**Hand-over note: face mill for a plate shop**

I visited a shop that mills welded steel plates and machine beds. They grind their cutters now and want a right-hand face mill with replaceable standard inserts. We expect to sell 300 a year.

**The work**
- Faces up to 110 mm wide in one pass, usually 2 mm deep. Strips up to 40 mm wide are cut 5 mm deep.
- Cutting speed is 150 m/min. The plates stand no more than 0.2 mm of feed per edge, yet the table should move at 550 mm/min or more.
- The spindle gives 5.5 kW. Its top speed is 2,500 rpm, and nothing may fly off there.
- Low steps must come out within 5° of square.
- Cutting is mostly dry, with hot chips. Some jobs use coolant from an outside hose.

**The machine**
- ASME B5 shell mill arbor, 1-1/2 inch: 38.1 mm spigot needing a bore at least 25 mm deep; flange about 95 mm across.
- Two 15.875 mm keys, needing a slot 9.5 to 10 mm deep.
- 3/4-16 UNF socket cap screw, head 28.6 mm across and 19.05 mm high.
- Room for 170 mm across and 70 mm ahead of the flange.
- One person lifts it on: 8 kg at most.

**What the setters ask**
- At least three fresh edges from each insert.
- All edges level within 0.03 mm after setting.
- Edges changed on the machine with a hand tool no longer than 100 mm and no more than 80 N of hand force. Only the insert may come loose; they have lost small parts in the chips.
- Nothing but the edges within 1 mm of the finished face.

We are a cutter maker that machines from bar. No dies or moulds will be made for this product.

---

**How large, and how many edges**

A 110 mm face needs a cutter clearly wider than the work. With the work centred, a 125 mm cutter would start each chip at 0.47 of the feed per edge; six inches starts it at 0.69. A 200 mm cutter doesn't fit the 170 mm of room. I take six inches, 152.4 mm, which is 1.39 times the face.

At 150 m/min that turns at 150,000 / (π × 152.4) = 313 rpm. With 0.2 mm an edge, eight edges feed at 501 mm/min, which is too slow. Twelve feed at 752 mm/min, but taking 2,000 N/mm² for steel they need 2 × 110 × 752 × 2,000 / 60,000,000 = 5.5 kW, all the spindle has. Ten give 627 mm/min and 4.6 kW. Nine would just pass, but ten stand in opposite pairs, so the diameter can be measured straight across.

For strength I assume a cut 6 mm deep, a fifth over the brief: 6 × 0.2 × 2,000 = 2,400 N on one edge. Steel that takes 2,400 N/mm² reaches this at the brief's 5 mm. I allow 1,000 N inward and 600 N along the axis with it.

The near-square step rules out round and 45° inserts. A triangle would give the three edges asked for, but on 60° corners. A square gives four on 90° corners. I choose SDEN 120408: 12.7 mm square, 4.76 mm thick, no hole, 15° relief, in coated carbide of grade P30. Tilting it 10° axially lifts the chip off the finished face and leaves 5° of clearance there. The common 11° relief would leave only 1°. A sideways tilt of 2° sets the step's angle, and also lifts the inner end of the front edge 0.44 mm off the work.

**Holding an insert with no loose parts**

A screw through the insert is simplest, but it must come right out before the insert can be turned, and then it falls in the chips. So I clamp with a wedge. Behind the insert, the wedge would carry the cutting force. I put it ahead, so that the 2,400 N goes straight into a solid seat in the body.

The wedge slides inward from the rim with a 7° taper. At a friction of 0.12 the friction angle is 6.8°, and a taper below twice that stays jammed when the pull is released. A plain screw would need a spring or a hammer to free it. I use a screw with an M6 × 1 right-hand thread in the body and a left-hand one in the wedge. It pulls the wedge in and pushes it out, 2 mm a turn. One turn opens the clamp by 2 × sin 7° = 0.24 mm, and the wedge stays on its screw.

With 5 N m on the key, the two threads give 5,000 / (2 × (0.159 + 0.371)) = 4,700 N of pull. The wedge then presses with 4,700 / (0.123 + 0.24), or 13 kN. The screw's solid neck, 4.6 mm across, sees 4,700 / 16.6 = 283 MPa of tension. The ring round the 3 mm socket has only 9.8 mm², so it would see 480 MPa if the whole pull reached it, plus shear from the key. I therefore harden the screw to about 46 HRC.

The wedge bears on the insert only along its outer part; the last stretch is relieved by 0.15 mm, so that it doesn't press where the seat gives no backing. Its outer face is hollowed to a 15 mm radius and leads the chip into a gullet of the same radius. A 2 mm gap under the wedge takes up differences in insert thickness.

**Ten edges level within 0.03 mm**

Fixed pockets would be stiffest. But inserts of this class vary by ±0.025 mm, so two can differ by 0.05 mm before the pockets add their own error. Each insert needs its own adjustment.

Each one stands on an M5 × 0.8 screw with a drum-shaped head, turned by a pin through a window in the rim. Ten degrees of turn lift the edge 0.023 mm. A key from the end isn't possible, since the insert covers it. Two crossed 2.5 mm holes give four places for the pin. The range is 0.8 mm down and 1.1 mm up.

The screw leans 4° two ways from square to the insert's flank. That lets its head pass ahead of the seat, and starts its thread deeper in the wall. A flat head would then touch with its rim, so the head is crowned to a 20 mm radius. It touches 1.8 mm behind the spare edge and clears that edge by 1.8² / 40 = 0.08 mm.

At 600 N even a frictionless thread would be turned by only 600 × 0.8 / 2π = 76 N mm. A nylon pellet in the screw's thread brakes it against creep under the pulsating cut.

**The drum**

The mount sets the height: 26 mm of bore, a 10 mm web, an 18 mm counterbore and a 4 mm front recess make 58 mm. The retaining screw's head ends 2.95 mm below the front. The edges stand at 60.3 mm. The wedge screws dip 6° inward; without that their tapped holes would break into the front recess.

The drive slot is 16.05 mm wide and 9.6 mm deep. One edge at full load gives 2,400 × 0.0762 = 183 N m, or about 2,800 N a key at 33 mm mean radius. That is light work for the slot walls.

Body, wedges and screws are 42CrMo4. The body is turned from heat-treated bar, slotted, and ground in the bore and on the rear face. All pockets are then cut on five axes from those ground faces, so the ten stations share one reference. This asks for round inside corners, pockets open to a straight tool, and a grinding undercut at the end of the bore. The body is then nitrided and the bore honed.

At 3,000 of each small piece a year, dies are ruled out anyway. Wedges are milled from square bar, tapped, hardened, and ground on the back and clamping face. Both screws are turned, hardened and phosphated. Pellets are turned from PA6 rod. Only the inserts are bought.

**Assembly**

1. Press a pellet into each adjusting screw and run the screw in from the front.
2. Start each wedge three turns on its screw, hold it in line with its recess, and run the screw about five of its six turns into the body, which draws the wedge in and leaves room for the insert.
3. Put in the inserts, leave each wedge screw a quarter turn slack, and level the edges under a dial gauge, pressing each insert onto its adjusting screw.
4. Tighten opposite stations in turn.

**Check against the brief**

- Face width and room: met. The cutter measures about 153.4 mm over the spare corners, and 61.4 mm high at the highest setting.
- Feed and power: met by calculation with sharp edges. At 2,000 N/mm², 627 mm/min takes 4.6 kW, and the 5 mm cut on a 40 mm strip 4.2 kW. Structural steel can take about 2,400 at this chip thickness; then 627 mm/min needs all 5.5 kW, but the 550 mm/min asked for only 4.8 kW. How much wear adds is to be tested, and sets when edges must be changed.
- Step: met, about 2° from square.
- Arbor: met. The bore is 38.1 mm and 26 mm deep, its last 2 mm undercut, and the slot is 9.6 mm deep. The drawing must still give the bore a plus tolerance for a sliding fit.
- Mass: met, 6.9 kg.
- Edges per insert: met, four.
- Hand force: met, 50 N on a 100 mm key.
- No loose parts: missed. Only the insert comes loose if the setter stops after a turn or two, but nothing stops the wedge screw from leaving the body at six, and the wedge then falls with it. Before release, a positive stop that keeps each screw in the body has to be worked out, together with a recess that guides the wedge right up to that stop. The model has no such stop.
- Clearance to the finished face: met, about 1.5 mm with an edge at its lowest setting.
- 2,500 rpm: a 9 g insert pulls outward with 0.009 × 0.070 × 262² = 43 N, against some 3,100 N of friction. The wedge and the screws are lighter and held by their threads. Met by calculation; an overspeed run is still to be tested.
- Level within 0.03 mm: to be tested. The screw is fine enough, but final tightening may shift an insert.
- Hot chips and coolant: to be tested.

Some weak spots stay open. The seat backs only about 69 of the insert's 103 mm², and I estimate 600 MPa at its inner end, against 190 MPa on average. The cutting force comes on top, and heat-treated bar this thick is sure of only about 550 MPa at yield. Before release the body needs a stronger steel, or the seat more backing. The wall over the adjusting screw's thread thins to about 0.8 mm, and beyond the screw's end the tapped hole breaks out through the side of the drum. That wall must be masked from nitriding and worked out for the 600 N; if it is too weak, the screw has to move inward. At the highest setting the crown clears the spare edge by only 0.05 mm. The pellet's braking torque is an estimate, to be measured on a hot cutter against the 76 N mm. And the shop must keep to inserts with 15° relief.

design.py (build123d, millimetres) builds the pieces and their assembly, and ends with product, the parts list, where each made piece names the folder of its shop programs. Its other words: bodies: what moves as one, the first standing still; joins: how the copies of a body hold; joints: a tree, each at 0 in the pose drawn; stops: copies that meet at the end of a range; loops: pins that close a linkage; followers: pushed along until they touch; order: each copy with the way it comes from, and how far; show: about six seconds of the product at work; stands: false if it is held, hung or bolted down; mounted: what a wall, door or bench holds; spins: how it spins; part_of: the larger machine; yearly: how many are made in a year; spec: the ratings, loads, sizes and flows of such a product.

FILE: design.py
"""Six inch right-hand face mill: ten square inserts, each wedge clamped and levelled by a capstan screw."""
from math import cos, radians, tan

from build123d import *


# Cutter
CUT_D, HEIGHT, STATIONS = 152.4, 60.3, 10
AXIAL_RAKE, LEAD = 10, 2
FIRST_STATION = -21  # degrees from the drive slot
SLOT_HEADING = -55

# Body
BODY_D, BODY_H, REAR_CHAMFER, RIM_CHAMFER = 150, 58, 1, 0.3
BAND_Z, BAND_W, BAND_DEPTH, BAND_RAMP = 14.5, 6.5, 0.4, 0.8
DISH_D, DISH_DEPTH = 109, 4
GULLET_R, GULLET_DEPTH, GULLET_Z, GULLET_AHEAD, GULLET_LEAN = 15, 5.5, 39, 8, 6
SCOOP_DEPTH, SCOOP_L, SCOOP_AHEAD, SCOOP_RISE = 3, 26, 10, 5

# ASME B5 shell mill mount: 1-1/2 inch spigot, 5/8 inch keys, 3/4-16 socket cap screw
BORE_D, BORE_DEPTH, BORE_CHAMFER = 38.1, 26, 1
UNDERCUT_D, UNDERCUT_W = 39, 2  # run-out for the grinding wheel
BOLT_D, BOLT_CHAMFER, CBORE_DEPTH = 20.5, 0.6, 18  # the chamfer clears the fillet under the screw's head
CBORE_D, CBORE_CHAMFER = 30, 1
SLOT_W, SLOT_DEPTH, SLOT_R = 16.05, 9.6, 0.5  # right across the rear face

# Insert: ISO 1832 SDEN 120408; its relief, less the axial rake, is the clearance over the milled face
INSERT_L, INSERT_T, RELIEF, NOSE_R = 12.7, 4.76, 15, 0.8
CORNER_D, CORNER_IN = 2, 0.6  # relief hole between seat and inner wall, set into the wall to spare the seat

# Wedge and its recess
WEDGE_W, WEDGE_H, WEDGE_L, WEDGE_BEVEL = 9.3, 9, 9.3, 0.6
WEDGE_IN, WEDGE_DOWN = 5.8, 7  # from the cutting corner
WEDGE_BACK, WEDGE_CSK_D, WEDGE_CSK = 4.2, 8.6, 60  # back face to screw axis; countersink, cut before the hollow
HOLLOW_DEPTH, HOLLOW_AHEAD = 2, 2  # its outer face leads the chip into the gullet
WEDGE_ANGLE, WEDGE_DIP, WEDGE_LEAD_IN = 7, 6, 0.5  # its taper, the screw's slant under the dish, and the entry chamfer
PAD_L, PAD_H = 5, 0.15  # the clamping face is relieved beyond this, so that it presses over the seat only
RECESS_W, RECESS_BELOW, RECESS_R, WEDGE_GAP = 9, 12, 2.5, 2

# Wedge screw: M6 x 1, left-hand in the wedge and right-hand in the body
SCREW_D, SCREW_PITCH, SCREW_SUNK = 6, 1, 0.3
SCREW_L, SCREW_LEFT_L, NECK_D, NECK_L, SCREW_CHAMFER = 17, 8, 4.6, 2, 0.7
SOCKET_AF, SOCKET_PLAY, SOCKET_DEPTH, PILOT_D, PILOT_DEPTH = 3, 0.05, 4.5, 3.1, 5.5
SCREW_TAPPED, SCREW_DRILLED, SCREW_CSK_D = 11, 13, 6.4

# Adjusting screw, M5 x 0.8, and its window
ADJ_D, ADJ_PITCH, ADJ_TAPPED, ADJ_DRILLED = 5, 0.8, 18, 19.2
ADJ_IN, ADJ_BEHIND = 6.1, 1.8  # from the side edge and the spare edge to where its crown touches the insert's flank
ADJ_LEAN, ADJ_SPLAY = 4, 4  # off square to that flank: its head passes ahead of the seat, and its thread starts deep in the wall
HEAD_D, HEAD_H, HEAD_CHAMFER, CROWN_R = 8.5, 7, 0.3, 20
PIN_D, PIN_HOLES = 2.5, 2
ADJ_L, ADJ_NECK_D, ADJ_NECK_L, ADJ_CHAMFER = 7, 3.8, 1.5, 0.6
PELLET_D, PELLET_HOLE_D, PELLET_CHAMFER, PELLET_DOWN = 2, 1.9, 0.55, 11.2  # nylon plug that brakes the thread
WINDOW_W, WINDOW_L, WINDOW_IN, WINDOW_BEHIND, WINDOW_DOWN = 6.5, 13, 13, 2.7, 16.2
SPOT_D, SPOT_DEPTH, SPOT_L = 9, 7.8, 18  # way in for the head

DRILL_POINT = 140
CLEAR = 10  # how far a cut runs on into the air
UP, DOWN = (Align.CENTER, Align.CENTER, Align.MIN), (Align.CENTER, Align.CENTER, Align.MAX)

BAND_TOP, DISH_Z = BAND_Z + BAND_W, BODY_H - DISH_DEPTH
FRONT_D = BODY_D - 2 * (BODY_H - BAND_TOP) * tan(radians(LEAD))
FLANK_IN = INSERT_T * tan(radians(RELIEF))
SEAT_OUTLINE = [(FLANK_IN - INSERT_L, -INSERT_T), (CLEAR, -INSERT_T), (CLEAR, INSERT_T), (-INSERT_L - FLANK_IN, INSERT_T)]
WEDGE_FACE = WEDGE_BACK - WEDGE_W
WEDGE_LIP = WEDGE_FACE - HOLLOW_DEPTH * tan(radians(WEDGE_ANGLE))
WEDGE_OUTLINE = [(-WEDGE_H / 2, WEDGE_LIP), (WEDGE_H / 2, WEDGE_LIP), (WEDGE_H / 2, WEDGE_BACK), (WEDGE_BEVEL - WEDGE_H / 2, WEDGE_BACK)]
CLAMP_FACE = Plane(Pos(Y=WEDGE_FACE) * Rot(X=90 + WEDGE_ANGLE))  # on the wedge
PELLET_AT = Pos(Z=-PELLET_DOWN) * Rot(X=90)  # in the adjusting screw

# A station: origin at the cutting corner, x outward, y ahead of the rake face, z along the side edge
STATION = Rot(Z=FIRST_STATION) * Pos(CUT_D / 2, 0, HEIGHT) * Rot(X=-AXIAL_RAKE) * Rot(Y=-LEAD)
INSERT_AT = STATION * Pos(-INSERT_L / 2, -INSERT_T, -INSERT_L / 2) * Rot(X=-90)
SEAT_FLOOR = STATION * Pos(Z=-WINDOW_DOWN)
SEAT_CORNER = STATION * Pos(FLANK_IN - INSERT_L, -INSERT_T)
CORNER_AT = SEAT_CORNER * Pos(X=-CORNER_IN)
WEDGE_AT = STATION * Pos(-WEDGE_IN, 0, -WEDGE_DOWN) * Rot(Y=-WEDGE_DIP) * Rot(Z=WEDGE_ANGLE) * Pos(Y=-WEDGE_FACE) * Rot(Y=90)
RECESS_AT = WEDGE_AT * Pos(Z=-WEDGE_L - WEDGE_GAP)
FLANK_AT = STATION * Pos(-ADJ_IN, 0, -INSERT_L) * Rot(X=-RELIEF) * Pos(Y=-ADJ_BEHIND)
ADJ_AT = FLANK_AT * Pos(Z=-CROWN_R) * Rot(X=-ADJ_LEAN) * Rot(Y=-ADJ_SPLAY) * Pos(Z=CROWN_R)
SPOT_AT = ADJ_AT * Pos(Z=-SPOT_DEPTH)
WINDOW_FLOOR = STATION * Pos(-WINDOW_IN, -WINDOW_BEHIND, -WINDOW_DOWN) * Rot(X=-RELIEF - ADJ_LEAN) * Plane.YZ.location
GULLET_AT = Rot(Z=FIRST_STATION + GULLET_AHEAD) * Pos(BODY_D / 2 - GULLET_DEPTH + GULLET_R, 0, GULLET_Z) * Rot(X=-GULLET_LEAN)
SCOOP_AT = (Rot(Z=FIRST_STATION + SCOOP_AHEAD) * Pos(BODY_D / 2, 0, BODY_H - SCOOP_DEPTH + GULLET_R)
            * Rot(Y=SCOOP_RISE) * Plane.YZ.offset(-SCOOP_L).location)
AROUND = [Rot(Z=360 / STATIONS * i) for i in range(STATIONS)]


def drill_tip(d):
    return d / 2 / tan(radians(DRILL_POINT / 2))


def tapped_hole(d, pitch, tapped, drilled):
    core = d - pitch
    with BuildPart() as hole:
        with BuildSketch(Plane.XZ):
            Polygon((0, 0), (0, -drilled - drill_tip(core)), (core / 2, -drilled), (d / 2, -tapped), (d / 2, 0), align=None)
        revolve(axis=Axis.Z)
    return hole.part


def station_room():
    """All that one station takes out of the body."""
    with BuildPart() as room:
        # Ball-ended gullet up the side, and its scoop across the front rim
        with BuildSketch(Plane(GULLET_AT * Rot(X=90))):
            SlotCenterPoint((0, BODY_H / 2), (0, 0), 2 * GULLET_R)
            split(bisect_by=Plane.YZ)
        revolve(axis=GULLET_AT.z_axis)
        with Locations(SCOOP_AT):
            Cylinder(GULLET_R, SCOOP_L + CLEAR, align=UP)
        # Seat and inner wall
        with BuildSketch(Plane(SEAT_FLOOR)):
            Polygon(*SEAT_OUTLINE, align=None)
        extrude(amount=INSERT_L + CLEAR)
        with Locations(CORNER_AT):
            Cylinder(CORNER_D / 2, INSERT_L, align=DOWN)
        # Wedge recess, open to the front
        with BuildSketch(Plane(RECESS_AT)), Locations((0, WEDGE_BACK - RECESS_W / 2)):
            RectangleRounded(2 * RECESS_BELOW, RECESS_W, RECESS_R)
        extrude(amount=WEDGE_L + CLEAR)
        add(RECESS_AT * tapped_hole(SCREW_D, SCREW_PITCH, SCREW_TAPPED, SCREW_DRILLED))
        with Locations(RECESS_AT):
            Cone(0, SCREW_CSK_D / 2, SCREW_CSK_D / 2, align=DOWN)
        # Window for the adjusting screw, whose hole breaks out of the wall as a teardrop
        with BuildSketch(Plane(WINDOW_FLOOR)):
            SlotOverall(WINDOW_L, WINDOW_W)
        extrude(amount=INSERT_L)
        with Locations(SPOT_AT):
            Cylinder(SPOT_D / 2, SPOT_L, align=UP)
        add(SPOT_AT * tapped_hole(ADJ_D, ADJ_PITCH, ADJ_TAPPED, ADJ_DRILLED))
    return room.part


def make_body():
    r, band = BODY_D / 2, BODY_D / 2 - BAND_DEPTH
    room = station_room()
    with BuildPart() as body:
        # Drum with its marking band and front dish
        with BuildSketch(Plane.XZ):
            Polygon((0, 0), (r - REAR_CHAMFER, 0), (r, REAR_CHAMFER),
                    (r, BAND_Z), (band, BAND_Z + BAND_RAMP), (band, BAND_TOP - BAND_RAMP), (r, BAND_TOP),
                    (FRONT_D / 2, BODY_H - RIM_CHAMFER), (FRONT_D / 2 - RIM_CHAMFER, BODY_H),
                    (DISH_D / 2, BODY_H), (DISH_D / 2 - DISH_DEPTH, DISH_Z), (0, DISH_Z), align=None)
        revolve(axis=Axis.Z)
        # Seat of the retaining screw
        with Locations((0, 0, DISH_Z)):
            CounterBoreHole(BOLT_D / 2, CBORE_D / 2, CBORE_DEPTH)
            Cone(CBORE_D / 2, CBORE_D / 2 + CBORE_CHAMFER, CBORE_CHAMFER, align=DOWN, mode=Mode.SUBTRACT)
        with Locations((0, 0, DISH_Z - CBORE_DEPTH)):
            Cone(BOLT_D / 2, BOLT_D / 2 + BOLT_CHAMFER, BOLT_CHAMFER, align=DOWN, mode=Mode.SUBTRACT)
        # Arbor bore and drive slot
        Cylinder(BORE_D / 2, BORE_DEPTH, align=UP, mode=Mode.SUBTRACT)
        Cone(BORE_D / 2 + BORE_CHAMFER, BORE_D / 2, BORE_CHAMFER, align=UP, mode=Mode.SUBTRACT)
        with Locations((0, 0, BORE_DEPTH)):
            Cylinder(UNDERCUT_D / 2, UNDERCUT_W, align=DOWN, mode=Mode.SUBTRACT)
        with BuildSketch(Plane.YZ):
            RectangleRounded(SLOT_W, 2 * SLOT_DEPTH, SLOT_R)
        extrude(amount=BODY_D, both=True, mode=Mode.SUBTRACT)
        with PolarLocations(0, STATIONS):
            add(room, mode=Mode.SUBTRACT)
    return body.part


def make_insert():
    with BuildPart() as insert:
        Box(INSERT_L, INSERT_L, INSERT_T, align=UP)
        draft(insert.faces().group_by(Axis.Z)[1], Plane.XY.offset(INSERT_T), -RELIEF)
        fillet(insert.edges().group_by(Axis.Z)[1], NOSE_R)
    return insert.part


def make_wedge():
    with BuildPart() as wedge:
        with BuildSketch(Plane.XY.offset(-WEDGE_L)):
            Polygon(*WEDGE_OUTLINE, align=None)
        extrude(amount=WEDGE_L + HOLLOW_DEPTH)
        # Clamping face, its relief, and the lead-in of the back
        split(bisect_by=CLAMP_FACE, keep=Keep.BOTTOM)
        with BuildSketch(CLAMP_FACE), Locations((0, -PAD_L - WEDGE_L / 2)):
            Rectangle(WEDGE_H + CLEAR, WEDGE_L)
        extrude(amount=PAD_H, both=True, mode=Mode.SUBTRACT)
        chamfer(wedge.edges().group_by(Axis.Z)[0].sort_by(Axis.Y)[-1], WEDGE_LEAD_IN)
        # Tapped hole and hollow
        with Locations((0, 0, HOLLOW_DEPTH)):
            CounterSinkHole(SCREW_D / 2, WEDGE_CSK_D / 2, counter_sink_angle=WEDGE_CSK)
        with Locations((0, HOLLOW_AHEAD, GULLET_R)):
            Cylinder(GULLET_R, WEDGE_H + CLEAR, rotation=(0, -90, 0), mode=Mode.SUBTRACT)
    return wedge.part


def make_wedge_screw():
    r, neck, c, right = SCREW_D / 2, NECK_D / 2, SCREW_CHAMFER, -SCREW_LEFT_L - NECK_L
    with BuildPart() as screw:
        with BuildSketch(Plane.XZ):
            Polygon((0, 0), (0, -SCREW_L), (r - c, -SCREW_L), (r, c - SCREW_L), (r, right - c), (neck, right),
                    (neck, -SCREW_LEFT_L), (r, c - SCREW_LEFT_L), (r, -c), (r - c, 0), align=None)
            # Pilot hole and chip room for the broach
            Polygon((0, 0), (0, -PILOT_DEPTH - drill_tip(PILOT_D)), (PILOT_D / 2, -PILOT_DEPTH), (PILOT_D / 2, 0), align=None, mode=Mode.SUBTRACT)
        revolve(axis=Axis.Z)
        with BuildSketch():
            RegularPolygon((SOCKET_AF + SOCKET_PLAY) / 2, 6, major_radius=False)
        extrude(amount=-SOCKET_DEPTH, mode=Mode.SUBTRACT)
    return screw.part


def make_adjusting_screw():
    r, neck, c, top, end = ADJ_D / 2, ADJ_NECK_D / 2, ADJ_CHAMFER, -HEAD_H - ADJ_NECK_L, -HEAD_H - ADJ_L
    with BuildPart() as screw:
        Cylinder(HEAD_D / 2, HEAD_H, align=DOWN)
        with Locations((0, 0, -CROWN_R)):
            Sphere(CROWN_R, mode=Mode.INTERSECT)
        chamfer(screw.faces().filter_by(GeomType.CYLINDER).edges().filter_by(GeomType.CIRCLE), HEAD_CHAMFER)
        with BuildSketch(Plane.XZ):
            Polygon((0, -HEAD_H), (0, end), (r - c, end), (r, end + c), (r, top - c), (neck, top), (neck, -HEAD_H), align=None)
        revolve(axis=Axis.Z)
        # Cross holes for the setting pin
        with Locations((0, 0, -HEAD_H / 2)), PolarLocations(0, PIN_HOLES, angular_range=180):
            Cylinder(PIN_D / 2, HEAD_D + CLEAR, rotation=(0, 90, 0), mode=Mode.SUBTRACT)
        # Blind hole for the locking pellet, down to the axis
        with Locations(PELLET_AT):
            Cylinder(PELLET_HOLE_D / 2, ADJ_D, align=UP, mode=Mode.SUBTRACT)
    return screw.part


def make_locking_pellet():
    """Level with the screw's crests, so the body's thread sinks 0.4 into it."""
    with BuildPart() as pellet:
        Cylinder(PELLET_D / 2, ADJ_D / 2, align=UP)
        chamfer(pellet.edges().sort_by(Axis.Z)[-1], PELLET_CHAMFER)
    return pellet.part


POSE = Rot(Z=SLOT_HEADING)
PLACES = [POSE * turn for turn in AROUND]

if __name__ == "__main__":
    body, insert, wedge = make_body(), make_insert(), make_wedge()
    wedge_screw, adjusting_screw, pellet = make_wedge_screw(), make_adjusting_screw(), make_locking_pellet()
    assembly = Compound(children=[
        POSE * body,  # Body-1
        *[place * INSERT_AT * insert for place in PLACES],  # Insert
        *[place * WEDGE_AT * wedge for place in PLACES],  # Wedge
        *[place * WEDGE_AT * Pos(Z=-SCREW_SUNK) * wedge_screw for place in PLACES],  # Wedge screw
        *[place * ADJ_AT * adjusting_screw for place in PLACES],  # Adjusting screw
        *[place * ADJ_AT * PELLET_AT * pellet for place in PLACES],  # Locking pellet
    ])

# Each wedge climbs its screw as the screw leaves the body, since the recess wall keeps it from turning.
# Each insert stands on its adjusting screw, and can be levelled or lifted out once its wedge is eased by a quarter turn.
ENGAGED = SCREW_SUNK + SCREW_L - WEDGE_L - WEDGE_GAP  # of the wedge screw in the body
UNSCREWED = round(ENGAGED / SCREW_PITCH * 360)  # there it leaves the body, with the wedge still three turns on
LOWEST, HIGHEST = -360, 475  # the adjusting screw's head meets the body, and the wedge
RISE = ADJ_PITCH / 360 * Plane(ADJ_AT).z_dir.dot(Plane(FLANK_AT).z_dir) / cos(radians(RELIEF))  # of the insert, for each degree
bodies, joins, joints, loops, followers, stops, order = {"cutter": ["Body-1"]}, [], [], [], [], [], [{"put": ["Body-1"]}]
for n, place in enumerate(PLACES, 1):
    clamp, level, seat, plug = ({"at": list(p.origin), "axis": list(p.z_dir)}
                                for p in (Plane(place * at) for at in (WEDGE_AT, ADJ_AT, STATION, ADJ_AT * PELLET_AT)))
    bodies |= {f"{piece.lower()} {n}": [f"{piece}-{n}"] for piece in ("Insert", "Wedge", "Wedge screw", "Adjusting screw")}
    bodies[f"adjusting screw {n}"] += [f"Locking pellet-{n}"]
    joins += [[f"Locking pellet-{n}", f"Adjusting screw-{n}", "press"]]
    joints += [
        {"name": f"unclamp {n}", "type": "screw", "on": "cutter", "moves": f"wedge screw {n}", **clamp, "pitch": SCREW_PITCH,
         "range": [0, UNSCREWED], "holds_by": [f"Wedge-{n}", "Body-1"]},
        {"name": f"wedge lift {n}", "type": "screw", "on": f"wedge screw {n}", "moves": f"wedge {n}", **clamp, "pitch": -SCREW_PITCH,
         "range": [-UNSCREWED, 0]},
        {"name": f"level {n}", "type": "screw", "on": "cutter", "moves": f"adjusting screw {n}", **level, "pitch": ADJ_PITCH,
         "range": [LOWEST, HIGHEST], "after": {f"unclamp {n}": 90}, "holds_by": [f"Locking pellet-{n}", "Body-1"]},
        # The wedge holds the insert in use; once out, it is turned to a fresh edge in the fingers
        {"name": f"insert lift {n}", "type": "slide", "on": "cutter", "moves": f"insert {n}", **seat, "range": [LOWEST * RISE, 15], "comes_out": True},
    ]
    back = Plane(place * WEDGE_AT * Pos(0, WEDGE_BACK, WEDGE_LEAD_IN - WEDGE_L))
    loops += [{"between": ["cutter", f"wedge {n}"], "type": "slot", "at": list(back.origin), "axis": list(back.x_dir), "along": clamp["axis"]}]
    # No spring: the setter's thumb presses the insert on the head until it is clamped
    followers += [{"joint": f"insert lift {n}", "between": [f"Insert-{n}", f"Adjusting screw-{n}"], "toward": -1}]
    stops += [{"joint": f"unclamp {n}", "at": 0, "between": [f"Wedge-{n}", f"Insert-{n}"]},
              {"joint": f"level {n}", "at": LOWEST, "between": [f"Adjusting screw-{n}", "Body-1"]},
              {"joint": f"level {n}", "at": HIGHEST, "between": [f"Adjusting screw-{n}", f"Wedge-{n}"]}]
    # The wedge is started three turns on its screw, and reaches its place as the screw is run six turns into the body
    order += [
        {"group": f"adjuster {n}", "steps": [{"put": [f"Adjusting screw-{n}"]}, {"put": [f"Locking pellet-{n}"], "from": plug["axis"], "travel": 6}]},
        {"put": [f"@adjuster {n}"], "from": level["axis"], "travel": 40},
        {"group": f"clamp {n}", "steps": [{"put": [f"Wedge screw-{n}"]}, {"put": [f"Wedge-{n}"], "from": clamp["axis"], "travel": 12}]},
        {"put": [f"@clamp {n}"], "from": clamp["axis"], "travel": 30},
        {"put": [f"Insert-{n}"], "from": seat["axis"], "travel": 20},
    ]


def thread(male, d, pitch, start, end, at=Location(), left=False):
    ends = [list((at * Pos(Z=-depth)).position) for depth in (start, end)]
    return {"male": male, "d": d, "pitch": pitch, "from": ends[0], "to": ends[1], "left": left}


STEEL, CARBIDE, NYLON = "alloy steel 42CrMo4", "tungsten carbide", "PA6"
corner = Plane(PLACES[0] * STATION)
product = {
    "name": "Indexable face mill", "yearly": 300,
    "pieces": {
        "Body": {"folder": "body", "material": STEEL, "finish": "nitrided steel",
                 "threads": [thread(False, SCREW_D, SCREW_PITCH, 0, SCREW_TAPPED, turn * RECESS_AT) for turn in AROUND]
                 + [thread(False, ADJ_D, ADJ_PITCH, 0, ADJ_TAPPED, turn * SPOT_AT) for turn in AROUND]},
        "Insert": {"bought": "milling insert SDEN 120408, coated carbide, ISO 513 grade P30", "material": CARBIDE, "finish": CARBIDE, "grams": 9},
        "Wedge": {"folder": "wedge", "material": STEEL, "finish": "phosphated steel",
                  "threads": [thread(False, SCREW_D, SCREW_PITCH, 0, WEDGE_L, left=True)]},
        "Wedge screw": {"folder": "wedge_screw", "material": STEEL, "finish": "phosphated steel",
                        "threads": [thread(True, SCREW_D, SCREW_PITCH, 0, SCREW_LEFT_L, left=True),
                                    thread(True, SCREW_D, SCREW_PITCH, SCREW_LEFT_L + NECK_L, SCREW_L)]},
        "Adjusting screw": {"folder": "adjusting_screw", "material": STEEL, "finish": "phosphated steel",
                            "threads": [thread(True, ADJ_D, ADJ_PITCH, HEAD_H + ADJ_NECK_L, HEAD_H + ADJ_L)]},
        "Locking pellet": {"folder": "locking_pellet", "material": NYLON, "finish": "white plastic"},
    },
    "bodies": bodies, "joins": joins, "joints": joints, "loops": loops, "followers": followers, "stops": stops, "order": order,
    # Bolted to an arbor in use; it does not spin freely, but is driven by the keys in its slot
    "part_of": "milling machine", "stands": False, "mounted": ["Body-1"], "spins": {"axis": [0, 0, 1], "at": [0, 0, 0]},
    "spec": {
        "size": [CUT_D, None, HEIGHT], "grams": 6900,
        "mates": [["Body-1", f"shell mill {BORE_D}", [0, 0, 0], [0, 0, -1]]],  # the 1-1/2 inch arbor
        # The wedge slides 2 a turn without turning; its travel is given as turns of the screw in the wedge
        "work": [{"drive": "unclamp 1", "by": "hand", "out": "wedge lift 1", "travel": UNSCREWED},
                 {"drive": "level 1", "by": "hand", "out": "insert lift 1", "travel": (HIGHEST - LOWEST) * RISE}],
        # Cutting, feed and axial force of a cut 6 deep in steel at 0.2 a tooth, and the key's torque
        "loads": [{"on": "Insert-1", "newtons": 2400, "way": list(-corner.y_dir), "at": list(corner.from_local_coords((-1, 0, -3)))},
                  {"on": "Insert-1", "newtons": 1000, "way": list(-corner.x_dir), "at": list(corner.from_local_coords((0, 0, -3)))},
                  {"on": "Insert-1", "newtons": 600, "way": [0, 0, -1], "at": list(corner.origin)},
                  {"joint": "unclamp 1", "newton_metres": 5}],
    },
    "show": [
        {"move": {"unclamp 1": 540}, "seconds": 0.8},
        {"move": {"insert lift 1": 15}, "seconds": 0.5},
        {"move": {"insert lift 1": 0}, "seconds": 0.5},
        {"move": {"level 1": 180}, "seconds": 0.5},
        {"move": {"level 1": 0}, "seconds": 0.5},
        {"move": {"unclamp 1": 0}, "seconds": 0.8},
        {"move": {"spin": 720}, "seconds": 3, "steady": True},
    ],
}
